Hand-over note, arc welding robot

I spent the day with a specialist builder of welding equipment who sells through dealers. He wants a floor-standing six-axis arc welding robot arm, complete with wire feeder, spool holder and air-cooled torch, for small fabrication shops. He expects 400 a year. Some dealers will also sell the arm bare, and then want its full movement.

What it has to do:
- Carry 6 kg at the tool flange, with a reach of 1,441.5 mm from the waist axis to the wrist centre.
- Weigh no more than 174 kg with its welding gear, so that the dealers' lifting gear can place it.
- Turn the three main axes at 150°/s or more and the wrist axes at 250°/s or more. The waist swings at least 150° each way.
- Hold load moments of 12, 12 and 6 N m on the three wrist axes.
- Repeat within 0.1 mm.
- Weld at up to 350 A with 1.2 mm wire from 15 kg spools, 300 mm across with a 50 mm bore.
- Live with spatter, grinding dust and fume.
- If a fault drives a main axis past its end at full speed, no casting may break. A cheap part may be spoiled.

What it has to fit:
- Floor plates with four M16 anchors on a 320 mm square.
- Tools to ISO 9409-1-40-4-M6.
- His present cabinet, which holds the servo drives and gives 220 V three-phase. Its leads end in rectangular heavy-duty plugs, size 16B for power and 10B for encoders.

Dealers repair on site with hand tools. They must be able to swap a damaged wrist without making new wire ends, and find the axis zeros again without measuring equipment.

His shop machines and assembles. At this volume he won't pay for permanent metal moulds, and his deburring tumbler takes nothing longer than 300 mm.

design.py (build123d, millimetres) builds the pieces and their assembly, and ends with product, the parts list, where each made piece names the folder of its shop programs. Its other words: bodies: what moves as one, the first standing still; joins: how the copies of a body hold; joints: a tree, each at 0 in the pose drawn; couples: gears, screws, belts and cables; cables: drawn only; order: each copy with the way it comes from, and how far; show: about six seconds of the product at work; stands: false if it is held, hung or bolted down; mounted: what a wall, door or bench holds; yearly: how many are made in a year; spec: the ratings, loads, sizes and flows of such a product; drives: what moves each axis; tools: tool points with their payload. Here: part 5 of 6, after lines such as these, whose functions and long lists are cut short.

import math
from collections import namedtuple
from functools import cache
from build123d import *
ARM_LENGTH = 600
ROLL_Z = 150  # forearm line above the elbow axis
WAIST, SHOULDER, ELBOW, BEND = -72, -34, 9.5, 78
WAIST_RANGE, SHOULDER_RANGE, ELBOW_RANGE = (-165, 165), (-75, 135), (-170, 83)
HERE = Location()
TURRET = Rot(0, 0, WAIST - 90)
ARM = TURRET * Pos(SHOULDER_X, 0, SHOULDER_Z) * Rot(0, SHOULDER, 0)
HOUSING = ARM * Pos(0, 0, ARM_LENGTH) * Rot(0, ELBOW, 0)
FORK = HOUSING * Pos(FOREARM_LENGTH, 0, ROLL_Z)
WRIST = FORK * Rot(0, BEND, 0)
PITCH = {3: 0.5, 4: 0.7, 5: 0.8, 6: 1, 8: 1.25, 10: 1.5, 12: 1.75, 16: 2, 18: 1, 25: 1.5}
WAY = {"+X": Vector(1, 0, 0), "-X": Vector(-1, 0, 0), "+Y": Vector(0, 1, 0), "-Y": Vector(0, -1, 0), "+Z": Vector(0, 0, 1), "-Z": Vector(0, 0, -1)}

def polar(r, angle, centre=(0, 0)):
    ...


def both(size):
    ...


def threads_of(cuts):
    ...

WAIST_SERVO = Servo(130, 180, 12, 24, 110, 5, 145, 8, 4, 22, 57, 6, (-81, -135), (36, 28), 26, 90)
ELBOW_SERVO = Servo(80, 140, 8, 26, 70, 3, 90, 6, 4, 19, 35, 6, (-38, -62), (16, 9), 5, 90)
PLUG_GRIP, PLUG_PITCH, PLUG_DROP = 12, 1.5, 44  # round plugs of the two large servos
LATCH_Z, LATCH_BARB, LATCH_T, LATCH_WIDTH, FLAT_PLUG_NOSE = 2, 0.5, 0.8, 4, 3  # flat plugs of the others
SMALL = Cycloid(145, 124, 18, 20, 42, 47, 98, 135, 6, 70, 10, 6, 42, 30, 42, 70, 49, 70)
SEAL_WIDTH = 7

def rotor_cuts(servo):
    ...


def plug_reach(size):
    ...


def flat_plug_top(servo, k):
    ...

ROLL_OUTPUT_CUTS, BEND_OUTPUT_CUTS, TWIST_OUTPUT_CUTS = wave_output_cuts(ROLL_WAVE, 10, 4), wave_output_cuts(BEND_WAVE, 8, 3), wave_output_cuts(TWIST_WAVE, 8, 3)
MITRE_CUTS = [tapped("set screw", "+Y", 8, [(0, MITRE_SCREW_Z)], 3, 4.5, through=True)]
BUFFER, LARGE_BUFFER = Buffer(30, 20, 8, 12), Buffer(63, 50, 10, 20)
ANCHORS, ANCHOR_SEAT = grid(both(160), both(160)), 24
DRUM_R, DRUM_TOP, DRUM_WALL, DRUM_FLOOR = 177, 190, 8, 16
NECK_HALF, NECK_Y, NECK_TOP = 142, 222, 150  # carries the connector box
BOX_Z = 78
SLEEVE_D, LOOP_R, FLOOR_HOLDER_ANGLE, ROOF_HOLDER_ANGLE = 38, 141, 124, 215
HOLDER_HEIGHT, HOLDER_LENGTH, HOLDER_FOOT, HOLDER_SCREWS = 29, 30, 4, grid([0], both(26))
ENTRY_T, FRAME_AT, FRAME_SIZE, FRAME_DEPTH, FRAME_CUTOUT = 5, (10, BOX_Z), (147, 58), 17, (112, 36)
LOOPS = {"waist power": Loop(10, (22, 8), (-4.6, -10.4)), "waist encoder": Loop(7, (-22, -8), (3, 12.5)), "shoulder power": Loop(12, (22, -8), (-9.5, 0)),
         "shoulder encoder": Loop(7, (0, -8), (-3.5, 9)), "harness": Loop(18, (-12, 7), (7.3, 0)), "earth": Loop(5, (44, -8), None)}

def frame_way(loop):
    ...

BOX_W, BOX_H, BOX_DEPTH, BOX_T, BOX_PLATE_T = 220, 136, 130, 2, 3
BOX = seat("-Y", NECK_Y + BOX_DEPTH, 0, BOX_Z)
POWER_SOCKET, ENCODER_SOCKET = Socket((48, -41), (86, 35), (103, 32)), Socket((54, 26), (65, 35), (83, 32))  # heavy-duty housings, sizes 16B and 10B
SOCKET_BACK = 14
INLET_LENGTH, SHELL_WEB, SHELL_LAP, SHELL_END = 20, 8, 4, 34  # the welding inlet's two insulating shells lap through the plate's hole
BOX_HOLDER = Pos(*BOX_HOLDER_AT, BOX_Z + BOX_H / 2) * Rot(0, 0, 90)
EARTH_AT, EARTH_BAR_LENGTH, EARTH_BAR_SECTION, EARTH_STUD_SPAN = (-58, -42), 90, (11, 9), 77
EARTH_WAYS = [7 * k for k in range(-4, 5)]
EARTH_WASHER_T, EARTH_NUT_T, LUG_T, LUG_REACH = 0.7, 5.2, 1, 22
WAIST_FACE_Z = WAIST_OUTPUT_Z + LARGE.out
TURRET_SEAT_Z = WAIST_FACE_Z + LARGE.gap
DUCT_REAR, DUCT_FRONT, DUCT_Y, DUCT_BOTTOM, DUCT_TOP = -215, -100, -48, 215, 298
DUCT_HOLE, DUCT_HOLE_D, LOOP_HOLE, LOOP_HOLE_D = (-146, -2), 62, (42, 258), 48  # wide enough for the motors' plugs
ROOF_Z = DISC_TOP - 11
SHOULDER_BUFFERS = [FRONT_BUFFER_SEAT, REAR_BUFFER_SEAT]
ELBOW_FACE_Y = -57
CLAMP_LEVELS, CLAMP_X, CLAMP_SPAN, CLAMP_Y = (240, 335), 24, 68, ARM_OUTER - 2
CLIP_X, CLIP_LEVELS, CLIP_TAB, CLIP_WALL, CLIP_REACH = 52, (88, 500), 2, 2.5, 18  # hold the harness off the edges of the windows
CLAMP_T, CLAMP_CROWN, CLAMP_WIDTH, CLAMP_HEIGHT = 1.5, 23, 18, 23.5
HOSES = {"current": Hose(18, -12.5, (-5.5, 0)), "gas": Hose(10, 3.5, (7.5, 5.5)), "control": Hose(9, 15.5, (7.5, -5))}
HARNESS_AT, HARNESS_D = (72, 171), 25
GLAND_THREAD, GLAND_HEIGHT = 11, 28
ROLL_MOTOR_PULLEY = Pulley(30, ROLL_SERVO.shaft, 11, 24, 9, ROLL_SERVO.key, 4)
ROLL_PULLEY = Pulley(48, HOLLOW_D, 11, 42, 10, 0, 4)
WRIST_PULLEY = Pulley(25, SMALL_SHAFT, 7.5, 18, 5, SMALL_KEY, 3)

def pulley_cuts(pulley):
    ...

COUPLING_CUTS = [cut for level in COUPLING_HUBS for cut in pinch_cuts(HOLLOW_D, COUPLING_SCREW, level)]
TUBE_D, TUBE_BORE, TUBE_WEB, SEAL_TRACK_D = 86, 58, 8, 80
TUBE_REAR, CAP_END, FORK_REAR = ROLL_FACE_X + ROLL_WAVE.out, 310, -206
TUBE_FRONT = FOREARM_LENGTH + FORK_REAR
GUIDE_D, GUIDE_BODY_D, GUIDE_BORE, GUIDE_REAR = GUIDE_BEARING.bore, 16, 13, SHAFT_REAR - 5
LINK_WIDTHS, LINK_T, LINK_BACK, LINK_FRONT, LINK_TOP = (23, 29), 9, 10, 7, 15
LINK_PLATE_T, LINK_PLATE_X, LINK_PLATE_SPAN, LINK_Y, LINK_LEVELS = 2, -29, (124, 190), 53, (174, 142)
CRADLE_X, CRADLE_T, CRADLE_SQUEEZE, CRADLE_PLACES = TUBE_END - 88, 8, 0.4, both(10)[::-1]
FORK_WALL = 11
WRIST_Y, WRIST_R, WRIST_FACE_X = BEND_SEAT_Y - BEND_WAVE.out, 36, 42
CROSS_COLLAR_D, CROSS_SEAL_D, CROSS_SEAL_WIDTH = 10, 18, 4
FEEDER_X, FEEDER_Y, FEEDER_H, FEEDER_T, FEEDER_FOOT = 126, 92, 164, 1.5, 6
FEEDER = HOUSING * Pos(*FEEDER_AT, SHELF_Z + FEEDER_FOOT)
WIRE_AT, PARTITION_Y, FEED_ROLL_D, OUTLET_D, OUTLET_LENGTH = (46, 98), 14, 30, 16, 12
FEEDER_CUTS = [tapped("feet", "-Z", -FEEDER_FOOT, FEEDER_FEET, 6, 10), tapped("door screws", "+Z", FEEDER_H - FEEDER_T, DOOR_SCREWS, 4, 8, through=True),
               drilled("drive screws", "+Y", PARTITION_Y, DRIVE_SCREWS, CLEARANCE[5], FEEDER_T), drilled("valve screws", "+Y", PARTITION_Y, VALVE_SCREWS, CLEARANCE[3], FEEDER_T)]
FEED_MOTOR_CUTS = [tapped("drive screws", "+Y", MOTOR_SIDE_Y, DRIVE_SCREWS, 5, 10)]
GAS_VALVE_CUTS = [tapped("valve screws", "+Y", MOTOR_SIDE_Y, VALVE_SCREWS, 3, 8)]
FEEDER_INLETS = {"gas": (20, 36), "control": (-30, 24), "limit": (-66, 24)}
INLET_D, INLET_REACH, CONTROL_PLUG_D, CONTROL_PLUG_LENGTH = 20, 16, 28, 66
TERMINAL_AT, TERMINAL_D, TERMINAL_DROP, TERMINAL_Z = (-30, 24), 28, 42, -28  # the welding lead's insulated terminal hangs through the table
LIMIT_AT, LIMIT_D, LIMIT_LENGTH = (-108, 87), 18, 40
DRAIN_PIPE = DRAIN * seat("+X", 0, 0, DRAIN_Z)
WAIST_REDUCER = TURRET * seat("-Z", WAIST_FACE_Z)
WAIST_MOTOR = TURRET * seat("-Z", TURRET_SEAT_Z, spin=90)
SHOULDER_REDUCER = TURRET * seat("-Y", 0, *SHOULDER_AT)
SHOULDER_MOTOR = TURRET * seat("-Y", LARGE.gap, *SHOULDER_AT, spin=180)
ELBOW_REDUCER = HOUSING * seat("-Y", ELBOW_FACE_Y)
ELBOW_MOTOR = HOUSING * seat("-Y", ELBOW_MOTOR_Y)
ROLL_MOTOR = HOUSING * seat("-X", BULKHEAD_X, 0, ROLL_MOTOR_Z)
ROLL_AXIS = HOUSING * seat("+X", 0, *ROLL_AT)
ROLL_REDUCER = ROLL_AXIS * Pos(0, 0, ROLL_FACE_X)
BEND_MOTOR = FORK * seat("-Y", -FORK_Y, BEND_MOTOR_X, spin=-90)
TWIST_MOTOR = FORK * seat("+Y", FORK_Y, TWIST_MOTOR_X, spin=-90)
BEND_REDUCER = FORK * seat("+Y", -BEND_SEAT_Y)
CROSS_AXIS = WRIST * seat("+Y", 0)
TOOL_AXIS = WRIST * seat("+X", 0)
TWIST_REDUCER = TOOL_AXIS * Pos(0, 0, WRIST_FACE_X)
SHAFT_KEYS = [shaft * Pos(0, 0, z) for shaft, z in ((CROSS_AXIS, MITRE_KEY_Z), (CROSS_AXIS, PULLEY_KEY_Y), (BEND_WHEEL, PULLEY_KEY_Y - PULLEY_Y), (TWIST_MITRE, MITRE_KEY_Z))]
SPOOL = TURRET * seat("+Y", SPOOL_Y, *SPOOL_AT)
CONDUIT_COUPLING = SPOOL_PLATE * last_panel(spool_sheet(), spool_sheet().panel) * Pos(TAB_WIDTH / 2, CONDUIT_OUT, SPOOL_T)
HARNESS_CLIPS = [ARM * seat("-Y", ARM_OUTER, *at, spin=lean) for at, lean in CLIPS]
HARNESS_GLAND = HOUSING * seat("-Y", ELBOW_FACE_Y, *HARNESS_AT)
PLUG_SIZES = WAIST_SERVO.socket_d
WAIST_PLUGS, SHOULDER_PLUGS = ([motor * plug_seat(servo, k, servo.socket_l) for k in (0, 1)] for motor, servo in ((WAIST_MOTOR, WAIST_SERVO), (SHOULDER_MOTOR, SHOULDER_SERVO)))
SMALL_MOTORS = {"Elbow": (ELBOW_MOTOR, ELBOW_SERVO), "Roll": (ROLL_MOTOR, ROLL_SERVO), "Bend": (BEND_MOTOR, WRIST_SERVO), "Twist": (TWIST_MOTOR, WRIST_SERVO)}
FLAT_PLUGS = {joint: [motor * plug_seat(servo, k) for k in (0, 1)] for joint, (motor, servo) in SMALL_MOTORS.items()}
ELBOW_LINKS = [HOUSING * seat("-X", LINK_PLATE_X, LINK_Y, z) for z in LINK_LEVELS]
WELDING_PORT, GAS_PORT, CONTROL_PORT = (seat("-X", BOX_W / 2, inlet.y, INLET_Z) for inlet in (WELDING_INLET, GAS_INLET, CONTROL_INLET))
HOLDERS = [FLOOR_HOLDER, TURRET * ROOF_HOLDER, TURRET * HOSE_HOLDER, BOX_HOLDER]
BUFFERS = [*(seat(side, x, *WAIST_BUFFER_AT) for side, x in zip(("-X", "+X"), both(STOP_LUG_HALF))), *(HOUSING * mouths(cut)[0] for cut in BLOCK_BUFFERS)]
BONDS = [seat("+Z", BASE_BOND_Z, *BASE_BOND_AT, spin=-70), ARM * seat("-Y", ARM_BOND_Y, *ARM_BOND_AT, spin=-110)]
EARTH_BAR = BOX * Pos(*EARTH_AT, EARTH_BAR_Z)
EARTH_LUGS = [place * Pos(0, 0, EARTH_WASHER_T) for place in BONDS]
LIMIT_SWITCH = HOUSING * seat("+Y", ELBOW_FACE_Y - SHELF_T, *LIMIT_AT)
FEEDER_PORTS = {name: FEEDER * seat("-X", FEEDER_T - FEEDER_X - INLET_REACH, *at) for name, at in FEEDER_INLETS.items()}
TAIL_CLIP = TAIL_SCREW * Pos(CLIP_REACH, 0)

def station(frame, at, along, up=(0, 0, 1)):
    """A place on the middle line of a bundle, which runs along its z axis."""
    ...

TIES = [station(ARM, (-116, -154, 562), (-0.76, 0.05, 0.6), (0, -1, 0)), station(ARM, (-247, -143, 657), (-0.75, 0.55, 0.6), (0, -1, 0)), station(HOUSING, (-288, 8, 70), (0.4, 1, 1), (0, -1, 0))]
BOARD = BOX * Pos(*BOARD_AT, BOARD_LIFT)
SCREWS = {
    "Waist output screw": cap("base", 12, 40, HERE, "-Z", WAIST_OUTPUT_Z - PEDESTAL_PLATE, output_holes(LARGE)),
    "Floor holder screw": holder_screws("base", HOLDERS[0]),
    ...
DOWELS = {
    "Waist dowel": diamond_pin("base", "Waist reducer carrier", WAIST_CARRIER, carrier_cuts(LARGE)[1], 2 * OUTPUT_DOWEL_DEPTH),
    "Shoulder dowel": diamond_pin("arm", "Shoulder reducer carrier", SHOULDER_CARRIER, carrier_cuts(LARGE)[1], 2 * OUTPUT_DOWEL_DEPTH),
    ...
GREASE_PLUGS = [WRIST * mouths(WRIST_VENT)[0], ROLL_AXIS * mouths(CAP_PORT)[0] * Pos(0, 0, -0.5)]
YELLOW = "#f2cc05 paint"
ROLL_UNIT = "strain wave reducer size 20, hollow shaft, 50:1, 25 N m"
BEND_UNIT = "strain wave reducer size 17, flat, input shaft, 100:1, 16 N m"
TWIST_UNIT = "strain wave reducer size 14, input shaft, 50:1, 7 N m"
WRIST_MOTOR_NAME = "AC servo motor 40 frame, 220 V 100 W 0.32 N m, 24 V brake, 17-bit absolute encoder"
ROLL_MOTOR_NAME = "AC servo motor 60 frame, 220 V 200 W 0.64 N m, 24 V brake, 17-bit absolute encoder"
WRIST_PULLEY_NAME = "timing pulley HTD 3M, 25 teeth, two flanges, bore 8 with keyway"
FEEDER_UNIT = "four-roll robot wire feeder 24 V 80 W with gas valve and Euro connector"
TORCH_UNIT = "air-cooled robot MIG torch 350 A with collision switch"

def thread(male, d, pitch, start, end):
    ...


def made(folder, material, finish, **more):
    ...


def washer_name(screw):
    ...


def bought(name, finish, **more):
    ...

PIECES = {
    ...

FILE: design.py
    "Elbow shaft seal": bought(f"radial shaft seal {SMALL.hub} x {SMALL.seal} x {SEAL_WIDTH}", "black rubber", grams=12, material="rubber FKM"),
    "Elbow housing": made("elbow_housing", "aluminium A356", YELLOW),
    "Elbow stop block": made("elbow_stop_block", "aluminium 6061-T6", YELLOW),
    "Elbow motor": bought("AC servo motor 80 frame, 220 V 750 W 2.4 N m, 24 V brake, 17-bit absolute encoder", "black paint", grams=2300),
    "Elbow rotor": bought("AC servo motor 80 frame, 220 V 750 W 2.4 N m, 24 V brake, 17-bit absolute encoder", "steel", grams=750, threads=threads_of(rotor_cuts(ELBOW_SERVO))),
    "Elbow cover": made("elbow_cover", "aluminium A356", YELLOW),
    "Rear cover": made("rear_cover", "aluminium 5052-H32", YELLOW),
    "Nose hatch": made("nose_hatch", "aluminium 5052-H32", YELLOW),
    "Harness gland": bought("cable gland M25x1.5 for 13 to 18 mm", "nickel", grams=60, threads=thread(True, HARNESS_D, PITCH[HARNESS_D], 0, -GLAND_THREAD)),
    "Roll motor": bought(ROLL_MOTOR_NAME, "black paint", grams=1000),
    "Roll rotor": bought(ROLL_MOTOR_NAME, "steel", grams=300),
    "Roll motor plate": made("roll_motor_plate", "mild steel S235", "zinc steel"),
    "Roll motor pulley": bought("timing pulley HTD 3M, 30 teeth, two flanges, bore 14 with keyway", "aluminium", grams=22, threads=threads_of(pulley_cuts(ROLL_MOTOR_PULLEY))),
    "Roll pulley": bought("timing pulley HTD 3M, 48 teeth, two flanges, bore 25 with clamp hub", "aluminium", grams=62, threads=threads_of(pulley_cuts(ROLL_PULLEY))),
    "Roll belt": bought("timing belt HTD 234-3M-9", "black rubber", grams=6, material="rubber CR"),
    "Drive shaft": made("drive_shaft", "steel C45", "blackened steel"),
    "Shaft shield": made("shaft_shield", "aluminium 6061-T6", "aluminium"),
    "Roll coupling": bought("disc coupling 56 with clamp hubs, bores 25 and 25, 25 N m", "aluminium", grams=230, threads=threads_of(COUPLING_CUTS)),
    "Shaft bearing outer ring": bought("sealed ball bearing 6805-2RS", "steel", grams=14),
    "Shaft bearing inner ring": bought("sealed ball bearing 6805-2RS", "steel", grams=8),
    "Roll reducer case": bought(ROLL_UNIT, "steel", grams=520),
    "Roll reducer output": bought(ROLL_UNIT, "steel", grams=640, threads=threads_of(ROLL_OUTPUT_CUTS)),
    "Roll wave generator": bought(ROLL_UNIT, "steel", grams=220),
    "Forearm bearing outer ring": bought("sealed ball bearing 6815-2RS", "steel", grams=100),
    "Forearm bearing inner ring": bought("sealed ball bearing 6815-2RS", "steel", grams=50),
    "Nose cap": made("nose_cap", "aluminium 6061-T6", YELLOW),
    "Forearm seal": bought("radial shaft seal 80 x 95 x 7", "black rubber", grams=25, material="rubber NBR"),
    "Forearm tube": made("forearm_tube", "aluminium 6061-T6", YELLOW),
    "Wear sleeve": bought("hardened and ground stainless seal wear sleeve for an 80 shaft, 15 wide", "steel", grams=9),
    "Guide tube": made("guide_tube", "stainless steel 304", "steel"),
    "Guide bearing outer ring": bought("sealed ball bearing 6702-2RS", "steel", grams=2.2),
    "Guide bearing inner ring": bought("sealed ball bearing 6702-2RS", "steel", grams=1.2),
    "Guide bush": bought("push-on end bush for 15 mm tube", "black rubber", material="TPE"),
    "Plug bracket": made("plug_bracket", "steel DC01", "zinc steel"),
    "Plug cradle": made("plug_cradle", "rubber EPDM", "black rubber"),
    "Power link socket": bought("keyed wire-to-wire socket with panel ears, 3 mm pitch, 12 poles 600 V 5 A", "black plastic", grams=4, material="PA6"),
    "Power link plug": bought("keyed wire-to-wire plug with latch, 3 mm pitch, 12 poles 600 V 5 A", "black plastic", grams=3, material="PA6"),
    "Encoder link socket": bought("keyed wire-to-wire socket with panel ears, 3 mm pitch, 16 gold poles 5 A", "black plastic", grams=5, material="PA6"),
    "Encoder link plug": bought("keyed wire-to-wire plug with latch, 3 mm pitch, 16 gold poles 5 A", "black plastic", grams=4, material="PA6"),
    "Wrist fork": made("wrist_fork", "aluminium A356", YELLOW),
    "Fork cover": made("fork_cover", "aluminium A356", YELLOW),
    "Bend motor": bought(WRIST_MOTOR_NAME, "black paint", grams=560),
    "Bend rotor": bought(WRIST_MOTOR_NAME, "steel", grams=130),
    "Twist motor": bought(WRIST_MOTOR_NAME, "black paint", grams=560),
    "Twist rotor": bought(WRIST_MOTOR_NAME, "steel", grams=130),
    "Wrist motor plate": made("wrist_motor_plate", "mild steel S235", "zinc steel"),
    "Wrist pulley": bought(WRIST_PULLEY_NAME, "aluminium", grams=12, threads=threads_of(pulley_cuts(WRIST_PULLEY))),
    "Bend pulley": bought(WRIST_PULLEY_NAME, "aluminium", grams=12, threads=threads_of(pulley_cuts(WRIST_PULLEY))),
    "Bend belt": bought("timing belt HTD 330-3M-6", "black rubber", grams=6, material="rubber CR"),
    "Twist belt": bought("timing belt HTD 420-3M-6", "black rubber", grams=7, material="rubber CR"),
    "Bend reducer case": bought(BEND_UNIT, "steel", grams=230),
    "Bend reducer output": bought(BEND_UNIT, "steel", grams=300, threads=threads_of(BEND_OUTPUT_CUTS)),
    "Bend wave generator": bought(BEND_UNIT, "steel", grams=80),
    "Pivot bearing outer ring": bought("sealed ball bearing 6810-2RS", "steel", grams=34),
    "Pivot bearing inner ring": bought("sealed ball bearing 6810-2RS", "steel", grams=18),
    "Wrist body": made("wrist_body", "aluminium 6061-T6", YELLOW),
    "Trunnion": made("trunnion", "steel C45", "blackened steel"),
    "Cross shaft seal": bought(f"radial shaft seal {CROSS_COLLAR_D} x {CROSS_SEAL_D} x {CROSS_SEAL_WIDTH}", "black rubber", grams=1.5, material="rubber FKM"),
    "Cross bearing outer ring": bought("sealed ball bearing 688-2RS", "steel", grams=2.6),
    "Cross bearing inner ring": bought("sealed ball bearing 688-2RS", "steel", grams=1.2),
    "Bearing spacer": made("bearing_spacer", "aluminium 6061-T6", "aluminium"),
    "Cross shaft": made("cross_shaft", "steel C45", "blackened steel"),
    "Mitre gear": bought("hardened mitre gear, module 1, 20 teeth, bore 8 with keyway", "steel", grams=16, threads=threads_of(MITRE_CUTS)),
    "Mitre shim": bought("shim ring 8 x 10 x 0.3", "steel"),
    "Shaft key": bought("parallel key DIN 6885 A 3 x 3 x 8", "steel", grams=0.5),
    "Twist reducer case": bought(TWIST_UNIT, "blackened steel", grams=300),
    "Twist reducer output": bought(TWIST_UNIT, "steel", grams=240, threads=threads_of(TWIST_OUTPUT_CUTS)),
    "Twist wave generator": bought(TWIST_UNIT, "steel", grams=70),
    "Tool flange": made("tool_flange", "alloy steel 42CrMo4", "blackened steel"),
    "Tool dowel": bought("ISO2338 6x26", "steel"),
    "Torch spacer": made("torch_spacer", "aluminium 6061-T6", "aluminium"),
    "Torch bracket": made("torch_bracket", "aluminium 6061-T6", "aluminium"),
    "Torch saddle": made("torch_saddle", "aluminium 6061-T6", "aluminium"),
    "Torch cap": made("torch_cap", "aluminium 6061-T6", "aluminium"),
    # Torch and feeder insulate the welding current from their mounts, and lead gas and wire through, as sold.
    "Torch sleeve": bought(TORCH_UNIT, "black plastic", grams=60),
    "Torch nut": bought(TORCH_UNIT, "brass", grams=110),
    "Collision mount": bought(TORCH_UNIT, "chrome", grams=560),
    "Torch bellows": bought(TORCH_UNIT, "black rubber", grams=50),
    "Neck holder": bought(TORCH_UNIT, "copper", grams=170),
    "Torch neck": bought(TORCH_UNIT, "black plastic", grams=230),
    "Contact tip": bought(TORCH_UNIT, "brass", grams=70),
    "Gas nozzle": bought(TORCH_UNIT, "nickel", grams=70),
    "Feeder shelf": made("feeder_shelf", "mild steel S235", "black paint"),
    "Feeder case": bought(FEEDER_UNIT, "#20222c paint", grams=2100, threads=threads_of(FEEDER_CUTS) + [
        {"male": True, "d": INLET_D, "pitch": 1, "from": [FEEDER_T - FEEDER_X, *FEEDER_INLETS["control"]], "to": [FEEDER_T - FEEDER_X - INLET_REACH, *FEEDER_INLETS["control"]]}]),
    "Feeder door": bought(FEEDER_UNIT, "#e4503c paint", grams=620),
    "Feeder latch": bought(FEEDER_UNIT, "black plastic", grams=15),
    "Wire drive": bought(FEEDER_UNIT, "aluminium", grams=1140, threads=[{"male": True, "d": OUTLET_D, "pitch": 1.5, "from": [FEEDER_X, *WIRE_AT], "to": [FEEDER_X + OUTLET_LENGTH, *WIRE_AT]}]),
    "Feed motor": bought(FEEDER_UNIT, "black paint", grams=1700, threads=threads_of(FEED_MOTOR_CUTS)),
    "Gas valve": bought(FEEDER_UNIT, "brass", grams=140, threads=threads_of(GAS_VALVE_CUTS)),
    "Torch plug": bought("Euro plug of the torch cable, with union nut", "#20222c plastic", grams=180, threads=thread(False, OUTLET_D, 1.5, 0, OUTLET_LENGTH + 1)),
    "Control plug": bought("circular plug 10 poles, 48 V 10 A, with screw ring", "black plastic", grams=40, threads=thread(False, INLET_D, 1, -12, 0)),
    "Elbow limit switch": bought("inductive safety switch M18x1, 24 V, 8 mm on all metals, opens when it sees metal", "nickel", grams=45, threads=thread(True, LIMIT_D, PITCH[LIMIT_D], 0, LIMIT_LENGTH - 8)),
    "Limit switch nut": bought(f"lock nut M{LIMIT_D}x1", "nickel", grams=4, threads=thread(False, LIMIT_D, PITCH[LIMIT_D], 0, 4)),
    **{name: bought(f"hardened and ground diamond locating pin {pins.d} x {pins.length}, shank p6" if pins.shank else f"ISO2338 {pins.d}x{pins.length}", "steel") for name, pins in DOWELS.items()},
    **{washer_name(name): bought(s.washer.name, "zinc steel") for name, s in SCREWS.items() if s.washer},
    **{name: bought(f"{s.kind} M{s.size}x{s.length}", "blackened steel") for name, s in SCREWS.items()}}

BODIES = {
    "base": [],
    "turret": ["Waist reducer case-1", "Waist O-ring-1", "Waist shaft seal-1", "Gear housing-1", "Turret-1", "Stop pin-1", "Duct bush-1", "Loop bush-1", "Waist motor-1",
        "Shoulder reducer case-1", "Shoulder O-ring-1", "Shoulder shaft seal-1", "Shoulder motor-1", "Power plug-1", "Power plug-2", "Encoder plug-1",
        "Encoder plug-2", "Grease nipple-1", "Grease nipple-2", "Spool bracket-1", "Spool guard-1", "Spool spindle-1",
        "Spool nut-1", "Conduit coupling-1", "Conduit nut-1", "Shoulder buffer-1", "Shoulder buffer-2", "Sleeve holder-2", "Sleeve holder-3"],
    "waist rotor": ["Waist input gear-1", "Waist rotor-1"],
    "arm": ["Shoulder reducer carrier-1", "Output O-ring-2", "Output O-ring-3", "Lower arm-1", "Hose clamp-1", "Hose clamp-2", "Hose insert-1", "Hose insert-2",
        "Harness clip-1", "Harness clip-2", "Elbow reducer carrier-1", "Earth washer-4", "Earth lug-2", "Cable tie-1", "Cable tie-2"],
    "shoulder rotor": ["Shoulder input gear-1", "Shoulder rotor-1"],
    "elbow": ["Grease nipple-3", "Grease plug-2", "Elbow reducer case-1", "Elbow O-ring-1", "Elbow shaft seal-1", "Elbow housing-1", "Elbow motor-1", "Elbow cover-1",
        "Rear cover-1", "Nose hatch-1", "Harness gland-1", "Roll motor-1", "Roll motor plate-1", "Roll belt-1", "Shaft bearing outer ring-1", "Roll reducer case-1",
        "Forearm bearing outer ring-1", "Nose cap-1", "Forearm seal-1", "Feeder shelf-1", "Feeder case-1", "Feeder door-1", "Feeder latch-1", "Wire drive-1",
        "Feed motor-1", "Gas valve-1", "Torch plug-1", "Elbow stop block-1", "Buffer-3", "Buffer-4", "Flat power plug-1", "Flat power plug-2", "Flat encoder plug-1",
        "Flat encoder plug-2", "Tail clip-1", "Tail clip nut-1", "Cable tie-3", "Shaft shield-1",
        "Plug bracket-1", "Power link socket-1", "Power link plug-1", "Encoder link socket-1", "Encoder link plug-1", "Control plug-1", "Elbow limit switch-1", "Limit switch nut-1"],
    "spool": ["Spool hub-1"],
    "elbow rotor": ["Elbow input gear-1", "Elbow rotor-1"],
    "roll rotor": ["Roll rotor-1", "Roll motor pulley-1"],
    "roll shaft": ["Roll pulley-1", "Drive shaft-1", "Roll coupling-1", "Shaft bearing inner ring-1", "Roll wave generator-1", "Guide bearing outer ring-1"],
    "forearm": ["Roll reducer output-1", "Forearm bearing inner ring-1", "Forearm tube-1", "Wear sleeve-1", "Guide tube-1", "Guide bearing inner ring-1", "Guide bush-1", "Wrist fork-1",
        "Fork cover-1", "Fork cover-2", "Bend motor-1", "Twist motor-1", "Wrist motor plate-1", "Wrist motor plate-2", "Bend belt-1", "Twist belt-1",
        "Bend reducer case-1", "Pivot bearing outer ring-1", "Wrist power plug-1", "Wrist power plug-2", "Flat encoder plug-3", "Flat encoder plug-4",
        "Plug cradle-1", "Power link socket-2", "Power link plug-2", "Encoder link socket-2", "Encoder link plug-2"],
    "bend rotor": ["Bend rotor-1", "Wrist pulley-1"],
    "twist rotor": ["Twist rotor-1", "Wrist pulley-2"],
    "cross shaft": ["Wrist pulley-3", "Cross bearing inner ring-1", "Cross bearing inner ring-2", "Bearing spacer-1", "Cross shaft-1", "Mitre gear-1", "Mitre shim-1", "Shaft key-1", "Shaft key-2"],
    "bend input": ["Bend pulley-1", "Bend wave generator-1", "Shaft key-3"],
    "wrist": ["Bend reducer output-1", "Pivot bearing inner ring-1", "Wrist body-1", "Trunnion-1", "Cross bearing outer ring-1", "Cross bearing outer ring-2", "Twist reducer case-1",
        "Cross shaft seal-1", "Grease nipple-4", "Grease plug-1"],
    "twist input": ["Mitre gear-2", "Mitre shim-2", "Twist wave generator-1", "Shaft key-4"],
    "tool": ["Twist reducer output-1", "Tool flange-1", "Tool dowel-1", "Torch spacer-1", "Torch bracket-1", "Torch saddle-1", "Torch cap-1", "Torch sleeve-1", "Torch nut-1",
        "Collision mount-1", "Torch bellows-1", "Neck holder-1", "Torch neck-1", "Contact tip-1", "Gas nozzle-1"]}


def numbered(name, count):
    return [f"{name}-{k + 1}" for k in range(count)]


def sets_of(name):
    """The copies of a group's washers, if it has any, and of its screws."""
    group = SCREWS[name]
    return [numbered(piece, len(group.places)) for piece in [washer_name(name)] * bool(group.washer) + [name]]


for name, group in SCREWS.items():
    BODIES[group.body] += [copy for copies in sets_of(name) for copy in copies]
for name, pins in DOWELS.items():
    BODIES[pins.body] += numbered(name, len(pins.places))


def way(frame, side="+Z"):
    return (frame * Pos(WAY[side])).position - frame.position


def point(frame, *at):
    return (frame * Pos(*at)).position


def hinge(name, on, moves, frame, side="+Z", travel=None, pose=0, **more):
    limits = {"range": [end - pose for end in travel]} if travel else {}
    return {"name": name, "type": "hinge", "on": on, "moves": moves, "at": frame.position, "axis": way(frame, side), **limits, **more}


# The ranges are the controller's, for the bare arm; waist, shoulder and elbow meet a buffer 3 degrees past each end.
# With the welding gear fitted, the controller ends the elbow's backward travel at -110 degrees. The shelf brings its own safety switch, which stops the drives at -113,
# whatever the controller is set to; the welding lines are free for 25 degrees beyond that, and the bare arm keeps its whole range.
# The controller also keeps the feeder and the torch off the turret, the torch off the fork, and the torch cable from winding up in the twist.
JOINTS = [
    hinge("waist", "base", "turret", TURRET * Pos(0, 0, WAIST_FACE_Z), "+Z", WAIST_RANGE, WAIST),
    hinge("shoulder", "turret", "arm", ARM, "+Y", SHOULDER_RANGE, SHOULDER),
    hinge("elbow", "arm", "elbow", HOUSING, "+Y", ELBOW_RANGE, ELBOW),
    hinge("roll", "elbow", "forearm", ROLL_REDUCER, "+Z", (-180, 180)),
    hinge("bend", "forearm", "wrist", WRIST, "+Y", (-130, 130), BEND),
    hinge("twist", "wrist", "tool", TWIST_REDUCER, "+Z", (-360, 360)),
    hinge("waist rotor", "turret", "waist rotor", WAIST_MOTOR),
    hinge("shoulder rotor", "turret", "shoulder rotor", SHOULDER_MOTOR),
    hinge("elbow rotor", "elbow", "elbow rotor", ELBOW_MOTOR),
    hinge("roll shaft", "elbow", "roll shaft", ROLL_REDUCER),
    hinge("roll rotor", "elbow", "roll rotor", ROLL_MOTOR),
    hinge("bend input", "forearm", "bend input", BEND_REDUCER),
    hinge("bend rotor", "forearm", "bend rotor", BEND_MOTOR),
    hinge("twist input", "wrist", "twist input", TWIST_REDUCER),
    hinge("cross shaft", "wrist", "cross shaft", CROSS_AXIS * Pos(0, 0, WRIST_Y)),
    hinge("twist rotor", "forearm", "twist rotor", TWIST_MOTOR),
    hinge("spool", "turret", "spool", SPOOL, holds_by=["Spool hub-1", "Spool spindle-1"])]

COUPLES = [
    {"follows": "waist rotor", "drive": "waist", "ratio": 102, "between": ["Waist input gear-1", "Waist reducer carrier-1"], "unit": True},
    {"follows": "shoulder rotor", "drive": "shoulder", "ratio": -102, "between": ["Shoulder input gear-1", "Shoulder reducer carrier-1"], "unit": True},
    {"follows": "elbow rotor", "drive": "elbow", "ratio": 121, "between": ["Elbow input gear-1", "Elbow reducer carrier-1"], "unit": True},
    {"follows": "roll shaft", "drive": "roll", "ratio": -50, "between": ["Roll wave generator-1", "Roll reducer output-1"], "unit": True},
    {"follows": "roll rotor", "drive": "roll shaft", "between": ["Roll motor pulley-1", "Roll pulley-1"], "belt": "Roll belt-1"},
    {"follows": "bend input", "drive": "bend", "ratio": -100, "between": ["Bend wave generator-1", "Bend reducer output-1"], "unit": True},
    {"follows": "bend rotor", "drive": "bend input", "between": ["Wrist pulley-1", "Bend pulley-1"], "belt": "Bend belt-1"},
    {"follows": "twist input", "drive": "twist", "ratio": -50, "between": ["Twist wave generator-1", "Twist reducer output-1"], "unit": True},
    {"follows": "cross shaft", "drive": "twist input", "ratio": -1, "between": ["Mitre gear-1", "Mitre gear-2"]},
    {"follows": "twist rotor", "drive": "cross shaft", "between": ["Wrist pulley-2", "Wrist pulley-3"], "belt": "Twist belt-1"}]


def drive(joint, rated, peak, speed, **more):
    return {"joint": joint, "by": [f"{joint.title()} motor-1", f"{joint.title()} rotor-1"], "rated": rated, "peak": peak, "speed": speed, "brake": True, **more}


# Each rating is the lower of the reducer's own and the motor's torque x ratio x 0.8 (0.7 with a belt).
# Each drive's current is limited to its joint's peak torque, and trips after a few seconds over the rated one.
DRIVES = [drive("waist", 490, 1460, 175), drive("shoulder", 600, 1500, 175), drive("elbow", 167, 412, 185),
          drive("roll", 25, 56, 330), drive("bend", 16, 37, 360), drive("twist", 7, 23, 600, **{"with": "bend"})]

SMALL_PLUGS = {joint: (power, f"Flat encoder plug-{k}") for k, (joint, power) in enumerate(zip(SMALL_MOTORS, numbered("Flat power plug", 2) + numbered("Wrist power plug", 2)), 1)}
BOX_PLATES = ["Box side-1", "Inlet plate-1"]
LINK_KINDS = ("Power", "Encoder")
JOINS = [
    ["Waist shaft seal-1", "Gear housing-1", "press"], ["Shoulder shaft seal-1", "Turret-1", "press"], ["Elbow shaft seal-1", "Elbow housing-1", "press"], ["Forearm seal-1", "Nose cap-1", "press"],
    ["Cross shaft seal-1", "Trunnion-1", "press"], ["Wear sleeve-1", "Forearm tube-1", "press"], ["Forearm bearing inner ring-1", "Forearm tube-1", "press"],
    # These inner rings are pressed on at the bench; the outer rings then slip in on retaining compound, so no press force goes through the balls.
    ["Shaft bearing inner ring-1", "Drive shaft-1", "press"], ["Shaft bearing outer ring-1", "Elbow housing-1", "glue"],
    ["Pivot bearing inner ring-1", "Trunnion-1", "press"], ["Pivot bearing outer ring-1", "Wrist fork-1", "glue"],
    *([f"Cross bearing {race} ring-{k}", on, how] for k in (1, 2) for race, on, how in (("inner", "Cross shaft-1", "press"), ("outer", "Trunnion-1", "glue"))),
    # The guide bearing is pressed into the shaft at the bench, by its outer ring; the guide tube later slides into its inner ring, and takes a wicking retaining compound from the rear.
    ["Guide bearing outer ring-1", "Drive shaft-1", "press"], ["Guide bearing inner ring-1", "Guide tube-1", "glue"], ["Guide bush-1", "Guide tube-1", "press"],
    ["Duct bush-1", "Turret-1", "press"], ["Loop bush-1", "Turret-1", "press"], *([nut, "Connector box-1", "press"] for nut in numbered("Lid nut", 4) + numbered("Holder nut", 2)),
    ["Edge trim-1", "Inlet plate-1", "glue"],
    *([plate, on, "weld"] for plate in BOX_PLATES for on in ("Connector box-1", "Box flange-1")), ["Box flange-1", "Connector box-1", "weld"],
    *([plug, f"{joint} motor-1", "snap"] for joint, plugs in SMALL_PLUGS.items() for plug in plugs),
    *([f"{kind} link plug-{k}", f"{kind} link socket-{k}", "snap"] for kind in LINK_KINDS for k in (1, 2)), ["Plug cradle-1", "Forearm tube-1", "press"],
    *([f"{kind} link socket-{k}", on, how] for kind in LINK_KINDS for k, on, how in ((1, "Plug bracket-1", "snap"), (2, "Plug cradle-1", "press"))),
    *([pin, pins.host, "press"] for name, pins in DOWELS.items() for pin in numbered(name, len(pins.places))),
    ["Roll pulley-1", "Drive shaft-1", "clamp"], ["Roll coupling-1", "Drive shaft-1", "clamp"], ["Roll coupling-1", "Roll wave generator-1", "clamp"],
    ["Shaft shield-1", "Elbow housing-1", "glue"], ["Guide tube-1", "Forearm tube-1", "glue"], ["Tool dowel-1", "Tool flange-1", "press"], ["Torch cap-1", "Collision mount-1", "clamp"]]


# ---------------------------------------------------------------- order of assembly
def put(copies, frame=None, side="+Z", travel=150):
    copies = [c if c[0] == "@" or c[-1].isdigit() else c + "-1" for c in ([copies] if isinstance(copies, str) else copies)]
    return {"put": copies, **({"from": way(frame, side), "travel": travel} if frame else {})}


def screw_in(*names):
    return [put(copies, SCREWS[name].places[0], "+Z", SCREWS[name].length + 4) for name in names for copies in sets_of(name)]


def pin_in(name):
    pins = DOWELS[name]
    return put(numbered(name, len(pins.places)), pins.places[0], "+Z", pins.length)


def screw_in_beside(name, axis):
    """Screws round a tube, which come in from the side because a flange stands in line with them."""
    screw, steps = SCREWS[name], []
    for copies in sets_of(name):
        for copy, place in zip(copies, screw.places):
            x, y, _ = (axis.inverse() * place).position
            steps.append({"put": [copy], "path": [way(place) * (screw.length + 4), (point(axis, x, y, 0) - axis.position).normalized() * 40]})
    return steps


def key_in(number):
    return put(f"Shaft key-{number}", SHAFT_KEYS[number - 1], "+X", 10)


def plug_in(joint):
    return put(SMALL_PLUGS[joint], FLAT_PLUGS[joint][0], "+Z", 6)


def link_steps(number, frame):
    return [put([f"{kind} link {half}-{number}" for kind in LINK_KINDS], frame, "+Z", 12) for half in ("socket", "plug")]


def buffers_in(*numbers):
    return [put(f"Buffer-{k}", BUFFERS[k - 1], "+Z", BUFFER.thread + 3) for k in numbers]


def bond_steps(k, screw):
    return [put(f"Earth washer-{k + 3}", BONDS[k], "+Z", 20), put(f"Earth lug-{k + 1}", BONDS[k], "+Z", 20), *screw_in(screw)]


def holder_steps(k, screw):
    return [put(f"Sleeve holder-{k + 1}", HOLDERS[k], "+Z", 60), *screw_in(screw)]


def group(name, *steps):
    return {"group": name, "steps": list(steps)}


def laid_on(name):
    return {**put(name), "in_place": "wound"}


def bearing(name, number=1):
    return [f"{name} outer ring-{number}", f"{name} inner ring-{number}"]


def cycloid_steps(joint, reducer, motor, number):
    """Shaft seal, grease nipple and reducer go onto the housing that is already there."""
    return [put(f"{joint} shaft seal", motor, "-Z", 60), put(f"Grease nipple-{number}", motor, "-Z", 20),
            group(f"{joint} reducer", put([f"{joint} reducer case", f"{joint} reducer carrier"]), pin_in(f"{joint} dowel"), laid_on(f"{joint} O-ring")),
            put(f"@{joint} reducer", reducer, "+Z", 200), *screw_in(f"{joint} case screw")]


def geared_motor_steps(joint, motor, travel):
    return [group(f"{joint} motor", put([f"{joint} motor", f"{joint} rotor"]), put(f"{joint} input gear", motor, "+Z", 80), *screw_in(f"{joint} gear screw")),
            put(f"@{joint} motor", motor, "-Z", travel), *screw_in(f"{joint} motor screw")]


def wrist_motor_steps(joint, motor, number):
    return [group(f"{joint} motor", put([f"{joint} motor", f"{joint} rotor"]), put(f"Wrist motor plate-{number}", motor, "+Z", 40), *screw_in(f"{joint} motor screw"),
                  put(f"Wrist pulley-{number}", motor, "+Z", 30), *screw_in(f"{joint} motor pulley screw"), plug_in(joint)),
            put(f"@{joint} motor", motor, "+Z", 120), *screw_in(f"{joint} plate screw")]


ORDER = [
    put("Base"), *buffers_in(1, 2), *holder_steps(0, "Floor holder screw"), *bond_steps(0, "Base earth screw"), put("Output O-ring-1", HERE, "+Z", 90),
    put("Drain pipe", DRAIN_PIPE, "+Z", 130), *screw_in("Waist outlet screw"),
    group("turret", put("Turret"), group("waist gear", put("Gear housing"), *cycloid_steps("Waist", WAIST_REDUCER, WAIST_MOTOR, 1)),
          put("@waist gear", HERE, "-Z"), *screw_in("Gear housing screw", "Blanking plug"), put("Stop pin", HERE, "-Z", 60),
          put("Duct bush", HERE, "+Z", 20), put("Loop bush", TURRET, "-X", 20),
          *(put(f"Shoulder buffer-{k}", TURRET * place, "+Z", LARGE_BUFFER.thread + 3) for k, place in enumerate(SHOULDER_BUFFERS, 1)),
          *holder_steps(1, "Roof holder screw"), *holder_steps(2, "Hose holder screw")),
    put("@turret", HERE, "+Z", 200), *screw_in("Waist output screw"),
    *({"put": [f"Anchor {part}-{k}"], "path": [[0, 0, 40], [x, y, 0]]} for part in ("washer", "screw") for k, (x, y) in enumerate(ANCHORS, 1)),
    *geared_motor_steps("Waist", WAIST_MOTOR, 550), put(["Power plug-1", "Encoder plug-1"], WAIST_PLUGS[0], "+Z", 40),
    *cycloid_steps("Shoulder", SHOULDER_REDUCER, SHOULDER_MOTOR, 2), *geared_motor_steps("Shoulder", SHOULDER_MOTOR, 230),
    put(["Power plug-2", "Encoder plug-2"], SHOULDER_PLUGS[0], "+Z", 40),
    group("arm", put("Lower arm"), put(["Output O-ring-2", "Output O-ring-3"], ARM, "+Y", 20), *screw_in("Shoulder outlet screw", "Elbow outlet screw")),
    put("@arm", ARM, "-Y", 180), *screw_in("Shoulder output screw"),
    group("elbow", put("Elbow housing"), *cycloid_steps("Elbow", ELBOW_REDUCER, ELBOW_MOTOR, 3), *geared_motor_steps("Elbow", ELBOW_MOTOR, 170),
          {"put": SMALL_PLUGS["Elbow"], "path": [way(HOUSING, "+X") * 6, way(HOUSING, "+Y") * 70]},
          group("roll reducer", put(["Roll reducer case", "Roll reducer output", "Roll wave generator"]), pin_in("Roll dowel"), put("Roll coupling", ROLL_AXIS, "-Z", 30), *screw_in("Front coupling screw")),
          put("@roll reducer", ROLL_AXIS), *screw_in("Roll case screw"),
          group("roll motor", put(["Roll motor", "Roll rotor"]), put("Roll motor plate", ROLL_MOTOR, "+Z", 50), *screw_in("Roll motor screw"),
                put("Roll motor pulley", ROLL_MOTOR, "+Z", 40), *screw_in("Roll motor pulley screw")),
          {"put": ["@roll motor"], "path": [way(HOUSING, "-X") * 14, way(HOUSING, "+Y") * 180]}, *screw_in("Roll plate screw"), plug_in("Roll"), put("Shaft shield", ROLL_AXIS, "-Z", 230),
          group("drive shaft", put("Drive shaft"), put(bearing("Shaft bearing"), ROLL_AXIS, "-Z", 40), put(bearing("Guide bearing"), ROLL_AXIS, "-Z", 20)),
          put("@drive shaft", ROLL_AXIS, "-Z", 340), *screw_in("Rear coupling screw"),
          put("Roll pulley", ROLL_AXIS, "-Z", 90), *screw_in("Roll pulley screw"), laid_on("Roll belt"), put("Harness gland", HARNESS_GLAND, "+Z", 30),
          group("elbow stop", put("Elbow stop block"), pin_in("Stop block dowel"), pin_in("Stop block diamond pin"), *buffers_in(3, 4)), put("@elbow stop", HOUSING, "-Y", 30), *screw_in("Stop block screw")),
    put("@elbow", HOUSING, "+Y", 250), *screw_in("Elbow output screw"),
    group("forearm", put("Forearm tube"), put("Wear sleeve", ROLL_AXIS, "-Z", 50),
          group("nose cap", put("Nose cap"), put("Forearm seal", ROLL_AXIS, "+Z", 20), put("Grease plug-2", GREASE_PLUGS[1], "+Z", 10)), put("@nose cap", ROLL_AXIS, "-Z", 60),
          put(bearing("Forearm bearing"), ROLL_AXIS, "-Z", 40), put("Guide tube", ROLL_AXIS, "-Z", 30)),
    put("@forearm", ROLL_AXIS, "+Z", 380), *screw_in("Roll output screw"), *screw_in_beside("Nose cap screw", ROLL_AXIS),
    put("Guide bush", ROLL_AXIS, "-Z", 50),
    # The middle leads are drawn through the guide tube, and their contacts clicked in; the fork's tails are plugged in at the tube's mouth, before the cradle is pushed home.
    put("Plug bracket", HOUSING, "+Y", 40), *screw_in("Plug bracket screw"), *link_steps(1, ELBOW_LINKS[0]),
    group("plug cradle", put("Plug cradle"), *link_steps(2, ROLL_AXIS)), put("@plug cradle", ROLL_AXIS, "+Z", 90),
    group("fork", put("Wrist fork"), pin_in("Fork dowel"), *wrist_motor_steps("Bend", BEND_MOTOR, 1), *wrist_motor_steps("Twist", TWIST_MOTOR, 2)),
    put("@fork", FORK, "+X", 40), *screw_in_beside("Fork screw", ROLL_AXIS),
    group("wrist body", put("Wrist body"), put("Grease nipple-4", WRIST, "+Z", 10), put("Grease plug-1", WRIST, "-Z", 10)), put("@wrist body", FORK, "+X", 120),
    group("bend gear", put(["Bend reducer case", "Bend reducer output", "Bend wave generator"]), pin_in("Bend dowel")), put("@bend gear", FORK, "-Y", 60), *screw_in("Bend case screw", "Bend output screw"),
    key_in(3), put("Bend pulley", FORK, "-Y", 30), *screw_in("Bend pulley screw"), laid_on("Bend belt"),
    group("trunnion", put("Trunnion"), put(bearing("Pivot bearing"), CROSS_AXIS, "-Z", 50), put("Cross shaft seal", CROSS_AXIS, "+Z", 10),
          group("cross shaft", put("Cross shaft"), put(bearing("Cross bearing", 2), CROSS_AXIS, "-Z", 60), put("Bearing spacer", CROSS_AXIS, "-Z", 50), put(bearing("Cross bearing"), CROSS_AXIS, "-Z", 30),
                put("Mitre shim-1", CROSS_AXIS, "-Z", 30), key_in(1), put("Mitre gear-1", CROSS_AXIS, "-Z", 30), *screw_in("Cross mitre screw")),
          put("@cross shaft", CROSS_AXIS, "-Z", 70), key_in(2)),
    put("@trunnion", FORK, "+Y", 90), *screw_in("Trunnion screw"), put("Wrist pulley-3", FORK, "+Y", 30), *screw_in("Cross pulley screw"), laid_on("Twist belt"),
    group("twist gear", put(["Twist reducer case", "Twist reducer output", "Twist wave generator"]), pin_in("Twist dowel"), put("Mitre shim-2", TOOL_AXIS, "-Z", 30),
          key_in(4), put("Mitre gear-2", TOOL_AXIS, "-Z", 30), *screw_in("Twist mitre screw")),
    put("@twist gear", TOOL_AXIS, "+Z", 60), *screw_in("Twist case screw"), put("Tool flange", TOOL_AXIS, "+Z", 30), *screw_in("Flange screw"), put("Tool dowel", TOOL_AXIS, "+Z", 20),
    put("Fork cover-1", FORK, "+Y", 50), put("Fork cover-2", FORK, "-Y", 50), *screw_in("Left cover screw", "Right cover screw"),
    put("Elbow cover", HOUSING, "+Y", 100), put("Rear cover", HOUSING, "-X", 30), put("Nose hatch", HOUSING, "-Z", 20), *screw_in("Elbow cover screw", "Rear cover screw", "Hatch screw"),
    put("Entry plate", HERE, "+Y", 20), *screw_in("Entry plate screw"), put("Entry frame", HERE, "+Y", 20), *screw_in("Entry frame screw"),
    group("connector box", put("Connector box"), put(numbered("Holder nut", 2), HERE, "-Z", 10), put("Box side", HERE, "-X", 20), put("Inlet plate", HERE, "+X", 20), put("Box flange", HERE, "-Y", 20),
          put(numbered("Lid nut", 4), BOX, "+Z", 150), put(["Power socket", "Encoder socket"], BOX, "-Z", 40), *screw_in("Socket screw", "Earth screw"),
          put(numbered("Socket nut", 8), BOX, "+Z", 150), *(put(numbered(*copies), BOX, "+Z", 150) for copies in (("Earth washer", 2), ("Earth nut", 2), ("Earth bar", 1), ("Lug nut", 2))),
          put(["Inlet front shell", "Gas inlet", "Feeder control inlet"], HERE, "+X", 30), put("Inlet rear shell", HERE, "-X", 30), put("Welding inlet", HERE, "+X", 60),
          put(["Welding inlet nut", "Gas inlet nut", "Feeder control inlet nut"], HERE, "-X", 40), put("Edge trim", HERE, "+Z", 10), *holder_steps(3, "Box holder screw")),
    put("Box gasket", HERE, "+Y", 40), put("@connector box", HERE, "+Y", 40), *screw_in("Box screw"),
    group("battery lid", put("Battery lid"), put(numbered("Board post", 4), BOX, "+Z", 20), *screw_in("Post screw"), put("Battery board", BOX, "+Z", 20), *screw_in("Board screw")),
    put("@battery lid", BOX, "-Z", 40), *screw_in("Lid screw"),
    group("feeder", put("Feeder shelf"), put(["Feeder case", "Wire drive", "Feed motor", "Gas valve"], FEEDER, "+Z", 30), *screw_in("Feeder screw", "Feed drive screw", "Valve screw"),
          put(["Feeder door", "Feeder latch"], FEEDER, "+Y", 120), *screw_in("Door screw"), put("Torch plug", FEEDER, "+X", 30),
          put("Control plug", FEEDER, "-X", 20), put("Tail clip", HOUSING, "-Y", 30), *screw_in("Tail clip screw"), put("Tail clip nut", HOUSING, "-Y", 20)),
    put("@feeder", HOUSING, "+Z", 200), *screw_in("Shelf screw"), put("Elbow limit switch", HOUSING, "+Y", 20), put("Limit switch nut", HOUSING, "+Y", 45),
    *(put(numbered(name, 2), ARM, "-Y", 30) for name in ("Harness clip", "Hose insert", "Hose clamp")), *screw_in("Clip screw", "Clamp screw"), *bond_steps(1, "Arm earth screw"),
    {**put(numbered("Cable tie", len(TIES))), "in_place": "tied"},
    put("Spool bracket", TURRET, "+Y"), *screw_in("Spool bracket screw"), put("Spool guard", SPOOL, "+Z", 200), put(["Spool spindle", "Spool hub"], SPOOL), put("Spool nut", SPOOL, "-Z", 30),
    put("Conduit coupling", CONDUIT_COUPLING, "+Z", 40), put("Conduit nut", CONDUIT_COUPLING, "-Z", 25),
    put("Torch spacer", TOOL_AXIS, "+Z", 30), put("Torch bracket", TOOL_AXIS, "+Z", 30), *screw_in("Tool screw"),
    pin_in("Saddle dowel"), pin_in("Saddle diamond pin"), put("Torch saddle", WRIST, "+Z", 30), *screw_in("Saddle screw"), pin_in("Torch key pin"),

    put(["Torch sleeve", "Torch nut", "Collision mount", "Torch bellows", "Neck holder", "Torch neck", "Contact tip", "Gas nozzle"], WRIST, "+Z", 60),
    put("Torch cap", WRIST, "+Z", 40), *screw_in("Pinch screw")]


# ---------------------------------------------------------------- cables
def via(body, frame, *points):
    """Points (x, y, z, and the direction there) of a cable, in that frame."""
    return [[body, point(frame, *p[:3]), (point(frame, *p[3:]) - frame.position).normalized()] for p in points]


def cable(d, *stretches, finish="#1c1e28 rubber"):
    return {"d": d, "finish": finish, "through": [p for stretch in stretches for p in stretch]}


def along(stations, lay=(0, 0)):
    """Points of a cable that keeps its place in a bundle, past the bundle's (body, station) pairs."""
    return [p for body, place in stations for p in via(body, place, (*lay, 0, 0, 0, 1))]


def in_drum(angle, z, turn):
    return Rot(0, 0, angle) * Pos(LOOP_R, 0, z) * Rot(turn - 90, 0, 0)


# The sleeve lies on the drum's floor, turns back at a radius of 92, which is 7.7 diameters of the thickest lead in it, and carries itself under the turret.
LOOP_LOW, LOOP_HIGH, LOOP_BEND = DRUM_FLOOR + SLEEVE_D / 2 + 1, ROOF_Z - SLEEVE_D / 2 - 4, 220 + WAIST / 2
SLEEVE = [*(("base", in_drum(FLOOR_HOLDER_ANGLE + end, DRUM_FLOOR + HOLDER_HEIGHT, 0)) for end in both(7)),
          *(("base", in_drum(LOOP_BEND + math.degrees(ahead / LOOP_R), z, turn)) for turn in range(0, 181, 45)
            for ahead, z in [polar((LOOP_HIGH - LOOP_LOW) / 2, turn - 90, (0, (LOOP_HIGH + LOOP_LOW) / 2))]),
          *(("base", in_drum(LOOP_BEND - back, LOOP_HIGH, 180)) for back in (40, 80)),
          *(("turret", TURRET * in_drum(ROOF_HOLDER_ANGLE - end, ROOF_Z - HOLDER_HEIGHT, 180)) for end in both(7))]


def service_loop(socket, pin, way, r):
    """From a socket's back round a loop of that bend radius to a way in the entry frame; it lets the box be held 150 mm off the base."""
    (x, y), end, hand = (socket.at[0] + pin, socket.at[1]), (way[0], way[1] - BOX_Z), math.copysign(1, socket.at[1])
    low, face = SOCKET_BACK + r, BOX_DEPTH - ENTRY_T - FRAME_DEPTH
    centre = polar(r, 180 - 50 * hand, polar(r, 180 + 40 * hand, end))
    rise = (face - r - low) / 220
    coil = [(*polar(r, hand * angle, centre), low + rise * (angle - 90), *polar(math.radians(r), hand * (angle + 90)), rise) for angle in range(90, 311, 55)]
    return via("base", BOX, (x, y, SOCKET_BACK, 0, 0, 1), (x - r, y, low, -1, 0, 0), *coil, (*end, face, 0, 0, 1))


def through_frame(name):
    x, z = frame_way(LOOPS[name])
    return via("base", HERE, (x, NECK_Y + ENTRY_T + FRAME_DEPTH, z, 0, -1, 0), (x, NECK_Y - 6, z, 0, -1, 0))


def waist_loop(name):
    """From the entry frame through the sleeve to the holder under the turret."""
    return through_frame(name)[1:] + along(SLEEVE, LOOPS[name].lay)


def from_socket(name, socket, pin, r):
    return service_loop(socket, pin, frame_way(LOOPS[name]), r)


def into_plug(plug, size):
    return via("turret", plug, (0, -PLUG_DROP, plug_reach(size), 0, 1, 0))


def up_the_duct(x, y):
    return via("turret", TURRET, (x, y, DUCT_TOP - 22, 0, 0, 1), (x, y, DUCT_TOP + 4, 0, 0, 1))


def waist_lead(name, k, start, rise):
    z = TURRET_SEAT_Z - WAIST_SERVO.sockets[k]
    return cable(LOOPS[name].d, start, waist_loop(name), up_the_duct(*rise),
                 via("turret", TURRET, (rise[0] + 8, rise[1] - 50, max(z, 345), 0.15, -1, 0), (-92, -122 + 12 * k, z, 1, -1, 0)), into_plug(WAIST_PLUGS[k], PLUG_SIZES[k]))


# The shoulder's two leads leave the duct's rear in a sleeve, which loops forward behind the spool.
SHOULDER_SLEEVE = [("turret", station(TURRET, (x, LOOP_HOLE[0] + dy, z), way, (0, 1, 0))) for x, dy, z, way in (
    (DUCT_REAR + 10, 0, LOOP_HOLE[1], (-1, 0, 0)), (DUCT_REAR - 6, 0, LOOP_HOLE[1], (-1, 0, 0)), (-326, 0, 290, (-1, 0, 0.55)), (-392, 0, 376, (0, 0, 1)), (-322, 0, 444, (1, 0, 0.05)),
    (-186, 4, 442, (1, 0, -0.08)), (-70, 14, 414, (1, 0.2, -0.3)))]


def shoulder_lead(name, k, start):
    return cable(LOOPS[name].d, start, waist_loop(name), via("turret", TURRET, (-150 - 10 * k, -4, 232 - 6 * k, -0.3, 1, 0.4)), along(SHOULDER_SLEEVE, (0, 12 * k - 4.5)),
                 via("turret", TURRET, (-4 - 8 * k, 92 + 18 * k, 398, 0.7, 0.8, -0.1), *[(24, 166, 400, 0.4, 1, 0.4)] * k), into_plug(SHOULDER_PLUGS[k], PLUG_SIZES[k]))


# The three welding lines run in one sleeve from the holder on the box to the one on the turret, in a loop that is long enough for the waist's range; farther on they are tied.
FLOOR_LOOP = [("base", station(HERE, at, way)) for at, way in (
    ((-162, 320, 164), (-0.85, 0.65, -0.33)), ((-198, 445, 95), (0.15, 1, -0.75)), ((-115, 585, 24), (0.75, 0.65, -0.1)), ((50, 610, 24), (1, -0.35, 0.1)), ((185, 480, 125), (0.3, -1, 0.95)), ((165, 325, 250), (-0.6, -1, 0.25)))]


def in_holder(body, holder, reach):
    return [(body, holder * Pos(0, end, HOLDER_HEIGHT) * Rot(-90, 0, 0)) for end in both(reach)]


HOSE_SLEEVE = in_holder("base", BOX_HOLDER, 30) + FLOOR_LOOP + in_holder("turret", HOLDERS[2], 50)


def hose(name, port, *loop):
    size = HOSES[name]
    x, bed = CLAMP_X + size.x, CLAMP_Y - (CLAMP_HEIGHT - CLAMP_T) / 2
    rise = [("turret", station(TURRET, (140, -218, 320), (0.45, 0, 0.9), (0, -1, 0))), ("arm", station(ARM, (CLAMP_X, -192, 10), (0.3, 0.15, 1), (0, -1, 0)))]
    ties = [("arm", station(ARM, (-30, -166, 470), (-0.62, 0.05, 0.78), (0, -1, 0))), *zip(("arm", "arm", "elbow"), TIES)]
    return cable(size.d, via("base", port, (0, 0, INLET_LENGTH, 0, 0, 1), (0, 0, SHELL_END, 0, 0, 1)), along(HOSE_SLEEVE + rise, size.lay),
                 via("arm", ARM, (x, bed - 12, 120, 0, 0.15, 1), (x, bed, CLAMP_LEVELS[0] - 20, 0, 0, 1), (x, bed, CLAMP_LEVELS[1] + 20, 0, 0, 1)),
                 along(ties, size.lay), *loop)


def into_feeder(name, reach=0):
    return via("elbow", FEEDER_PORTS[name], (0, 0, reach, 0, 0, -1))


def in_clip(body, clip):
    return via(body, clip, *((0, end, CLIP_WALL + LOOPS["harness"].d / 2, 0, 1, 0) for end in both(8)))


def from_gland(dx, dz):
    return HARNESS_AT[0] + dx, ELBOW_FACE_Y + GLAND_THREAD, HARNESS_AT[1] + dz, 0, 1, 0


def into_flat_plug(body, joint, k):
    servo = SMALL_MOTORS[joint][1]
    return via(body, FLAT_PLUGS[joint][k], (0, -servo.socket_d[k] / 2 - FLAT_PLUG_NOSE, (servo.socket_l + flat_plug_top(servo, k)) / 2, 0, 1, 0))


def at_link(k, across, level):
    return via("elbow", ELBOW_LINKS[k], (0, across, level, 0, 0, 1))


def coiled(start, end, r):
    """A turn of slack round the forearm's axis at that radius, between two points (x, y, z) that are taken from the axis."""
    first, last = (math.atan2(z, y) for _, y, z in (start, end))
    sweep = (last - first + math.pi) % math.tau + math.pi

    def at(t):
        ease = t - math.sin(math.tau * t) / math.tau
        near = math.hypot(*start[1:]) * (1 - ease) + math.hypot(*end[1:]) * ease
        y, z = polar(near + (r - near) * (4 * t * (1 - t)) ** 2, math.degrees(first + sweep * ease))
        return Vector(start[0] + (end[0] - start[0]) * t, y, ROLL_Z + z)

    return via("forearm", HOUSING, *((*at(k / 14), *(at(k / 14 + 0.001) - at(k / 14 - 0.001))) for k in range(15)))


def wrist_lead(joint, k, y, z):
    """From the gland to the elbow's socket, from its plug through the guide tube to the forearm's socket, and from that plug to a wrist motor.
    k is 0 for power and 1 for the encoder, and (y, z) is the lead's place among the four."""
    across, r = math.copysign(5, y), 22 - 5 * k
    rise = LINK_LEVELS[k] + across - ROLL_Z - z
    return [cable(4.5, via("elbow", HOUSING, from_gland(y - 1, 3.5 + z), (62 + y, -12, 184 + z, -0.4, 1, 0.1), (42 + y, 34, 183 + z, -0.7, 1, -0.1 - 0.3 * k)), at_link(k, -across, -LINK_BACK)),
            cable(4.5, at_link(k, -across, LINK_TOP), via("elbow", HOUSING, (-79 + y / 2, 20 + y / 2, ROLL_Z + z + rise / 2, 0, -1, -rise / 50), (GUIDE_REAR - 2, y, ROLL_Z + z, 1, 0, 0)),
                  coiled((TUBE_REAR + TUBE_WEB, y, z), (CRADLE_X - LINK_BACK, across, CRADLE_PLACES[k]), r)),
            cable(4.5, coiled((CRADLE_X + LINK_TOP, across, CRADLE_PLACES[k]), (TUBE_FRONT + FORK_WALL - 1, 3 * z * math.copysign(1, y), math.copysign(24, y)), r), into_flat_plug("forearm", joint, k))]


def elbow_lead(d, joint, k, at, *points):
    return cable(d, via("elbow", HOUSING, from_gland(*at), *points), into_flat_plug("elbow", joint, k))


def at_lug(body, k, sense):
    return via(body, EARTH_LUGS[k], (-LUG_REACH, 0, 3, sense, 0, 0))


def from_bar(k):
    return via("base", EARTH_BAR, (EARTH_WAYS[k], EARTH_BAR_SECTION[0] / 2, EARTH_BAR_SECTION[1] / 2, 0, 1, 0))


def earth_core(k, pin):
    """From its own terminal of the bar, in an arch, into the end of a lead's jacket behind the power socket."""
    x, y, top = EARTH_AT[0] + EARTH_WAYS[k], EARTH_AT[1] + 19, 66 - 3.2 * k
    return cable(3, from_bar(k), via("base", BOX, (x + 1, y, 26, 0.15, 0, 1), (x + 20, y - 2, top, 1, 0, 0), (POWER_SOCKET.at[0] + pin - 24, y - 3, top, 1, 0, 0),
                                     (POWER_SOCKET.at[0] + pin, POWER_SOCKET.at[1] + 7, SOCKET_BACK + 2, 0, 0, -1)), finish="green plastic")


CABLES = [
    waist_lead("waist power", 0, from_socket("waist power", POWER_SOCKET, 14, 35), (-134, 12)), waist_lead("waist encoder", 1, from_socket("waist encoder", ENCODER_SOCKET, 0, 27), (-128, -4)),
    shoulder_lead("shoulder power", 0, from_socket("shoulder power", POWER_SOCKET, 30, 42)), shoulder_lead("shoulder encoder", 1, from_socket("shoulder encoder", ENCODER_SOCKET, 18, 31)),
    cable(12, from_socket("harness", POWER_SOCKET, -8, 40)), cable(10, from_socket("harness", ENCODER_SOCKET, -18, 35)),  # the power and the encoder leads of the arm harness
    cable(LOOPS["harness"].d, through_frame("harness")[:1], waist_loop("harness"), up_the_duct(-150, -4),
          via("turret", TURRET, (-150, -66, 376, 0.1, -1, 0.3), (-100, -180, 376, 0.8, -0.7, -0.05), (40, -236, 380, 1, -0.1, 0.2)), via("arm", ARM, (CLIP_X + 8, -196, -30, 0.1, 0.3, 1)),
          in_clip("arm", HARNESS_CLIPS[0]), via("arm", ARM, (CLIP_X, -122, 205, 0, 0, 1), (CLIP_X, -122, 370, 0, 0, 1), (46, -158, 468, -0.2, -0.1, 1)),
          in_clip("arm", HARNESS_CLIPS[1]), via("arm", ARM, (15, -195, ARM_LENGTH, -0.05, -0.5, 0.9)),
          via("elbow", HOUSING, (34, -214, 132, 0.4, 0.45, 0.8)), via("elbow", HARNESS_GLAND, (0, 0, GLAND_HEIGHT + 10, 0, 0, -1), (0, 0, -GLAND_THREAD, 0, 0, -1))),  # arm harness
    cable(SLEEVE_D, along(SLEEVE), finish="steel"), cable(28, along(SHOULDER_SLEEVE)), cable(SLEEVE_D, along(HOSE_SLEEVE)),  # sleeves
    hose("current", WELDING_PORT, via("elbow", HOUSING, (-249, 65, 121, 0.65, 0.85, 0.5)), in_clip("elbow", TAIL_CLIP), via("elbow", FEEDER, (TERMINAL_AT[0] - TERMINAL_D / 2, TERMINAL_AT[1], TERMINAL_Z, 1, 0, 0))),
    hose("gas", GAS_PORT, via("elbow", HOUSING, (-268, 88, 196, 0.3, 0.2, 1), (-222, 84, 266, 1, -0.2, 0.6)), into_feeder("gas")),
    hose("control", CONTROL_PORT, via("elbow", HOUSING, (-270, 42, 170, 0.1, -0.05, 1)), into_feeder("control", CONTROL_PLUG_LENGTH - 12)),
    cable(4, via("elbow", LIMIT_SWITCH, (0, 0, LIMIT_LENGTH, 0, 0, 1)), via("elbow", HOUSING, (-108, -7, 104, 0, 0, 1), (-112, -30, 134, -0.1, -1, 0.9), (-118, -53, 200, 0, 0, 1), (-146, -48, 238, -1, 0.3, 0.5), (-168, -30, 262, 0, 0.6, 1)),
          into_feeder("limit")),  # the limit switch's lead
    elbow_lead(5, "Roll", 0, (-5, -3.5), (52, -20, 172, -0.5, 1, 0), (30, 24, 170, -0.4, 1, -0.4), (17, 39, 132, 0, 0, -1)),
    elbow_lead(4.5, "Roll", 1, (-1, -6), (66, -18, 170, -0.3, 1, 0.1), (50, 24, 169, -0.3, 1, -0.4), (40, 37, 132, 0, 0, -1)),
    elbow_lead(7, "Elbow", 0, (4.5, -2), (84, -19, 138, 0.1, 0.1, -1), (84, -14, 84, -0.05, 0.35, -1), (62, 14, 40, -0.6, 0.5, -0.7)),
    elbow_lead(4.5, "Elbow", 1, (3, 3), (82, -16, 174, 0.2, 1, 0), (84, 28, 150, 0, 0.3, -1), (80, 36, 84, -0.3, 0.1, -1), (56, 45, 36, -0.5, 0.15, -1)),
    *wrist_lead("Twist", 0, 2.7, 2.7), *wrist_lead("Twist", 1, 2.7, -2.7), *wrist_lead("Bend", 0, -2.7, 2.7), *wrist_lead("Bend", 1, -2.7, -2.7),
    cable(3, via("base", BOARD, (26, -13, 10, 0, 0, 1)), via("base", BOX, (-50, 20, 44, -1, 0.6, 0.3), (-84, 30, 60, 0, 1, 0), (-50, 50, 40, 1, 0, -0.3), (10, 40, 34, 1, 0, 0), (30, 36, SOCKET_BACK, 0, 0, -1)),
          finish="red plastic"),  # battery lead, long enough to lift the lid off
    cable(5, from_bar(8), via("base", BOX, (-24, -19, 28, 0.4, 0.1, 1), (-5, -32, 50, 0.7, -0.7, 0), (10, -52, SOCKET_BACK + 10, 0, 0, -1), (10, -52, SOCKET_BACK, 0, 0, -1)), finish="green plastic"),  # earth lead
    cable(LOOPS["earth"].d, from_bar(0), via("base", BOX, (-88, -18, 30, -0.1, 0.2, 1), (-80, 6, 78, 0.4, 1, 0.6), (0, 54, 88, 1, 0, 0), (56, 16, 86, 0, -1, 0.1)), through_frame("earth"),
          via("base", HERE, (66, 150, 40, 0.2, -1, -0.5)), at_lug("base", 0, 1), finish="green plastic"),  # the base's bond
    *(earth_core(k, pin) for k, pin in enumerate((30, 14, -4, -6, -8, -10, -12), 1)),  # of the shoulder's and the waist's motor, and the harness's five
    cable(4, at_lug("arm", 1, -1), via("arm", ARM, (28, -154, 124, 1, 0, 0), (CLIP_X - 6, -158, CLIP_LEVELS[0] + 6, 0, 0, -1)), finish="green plastic"),  # the arm's bond, a core of the harness
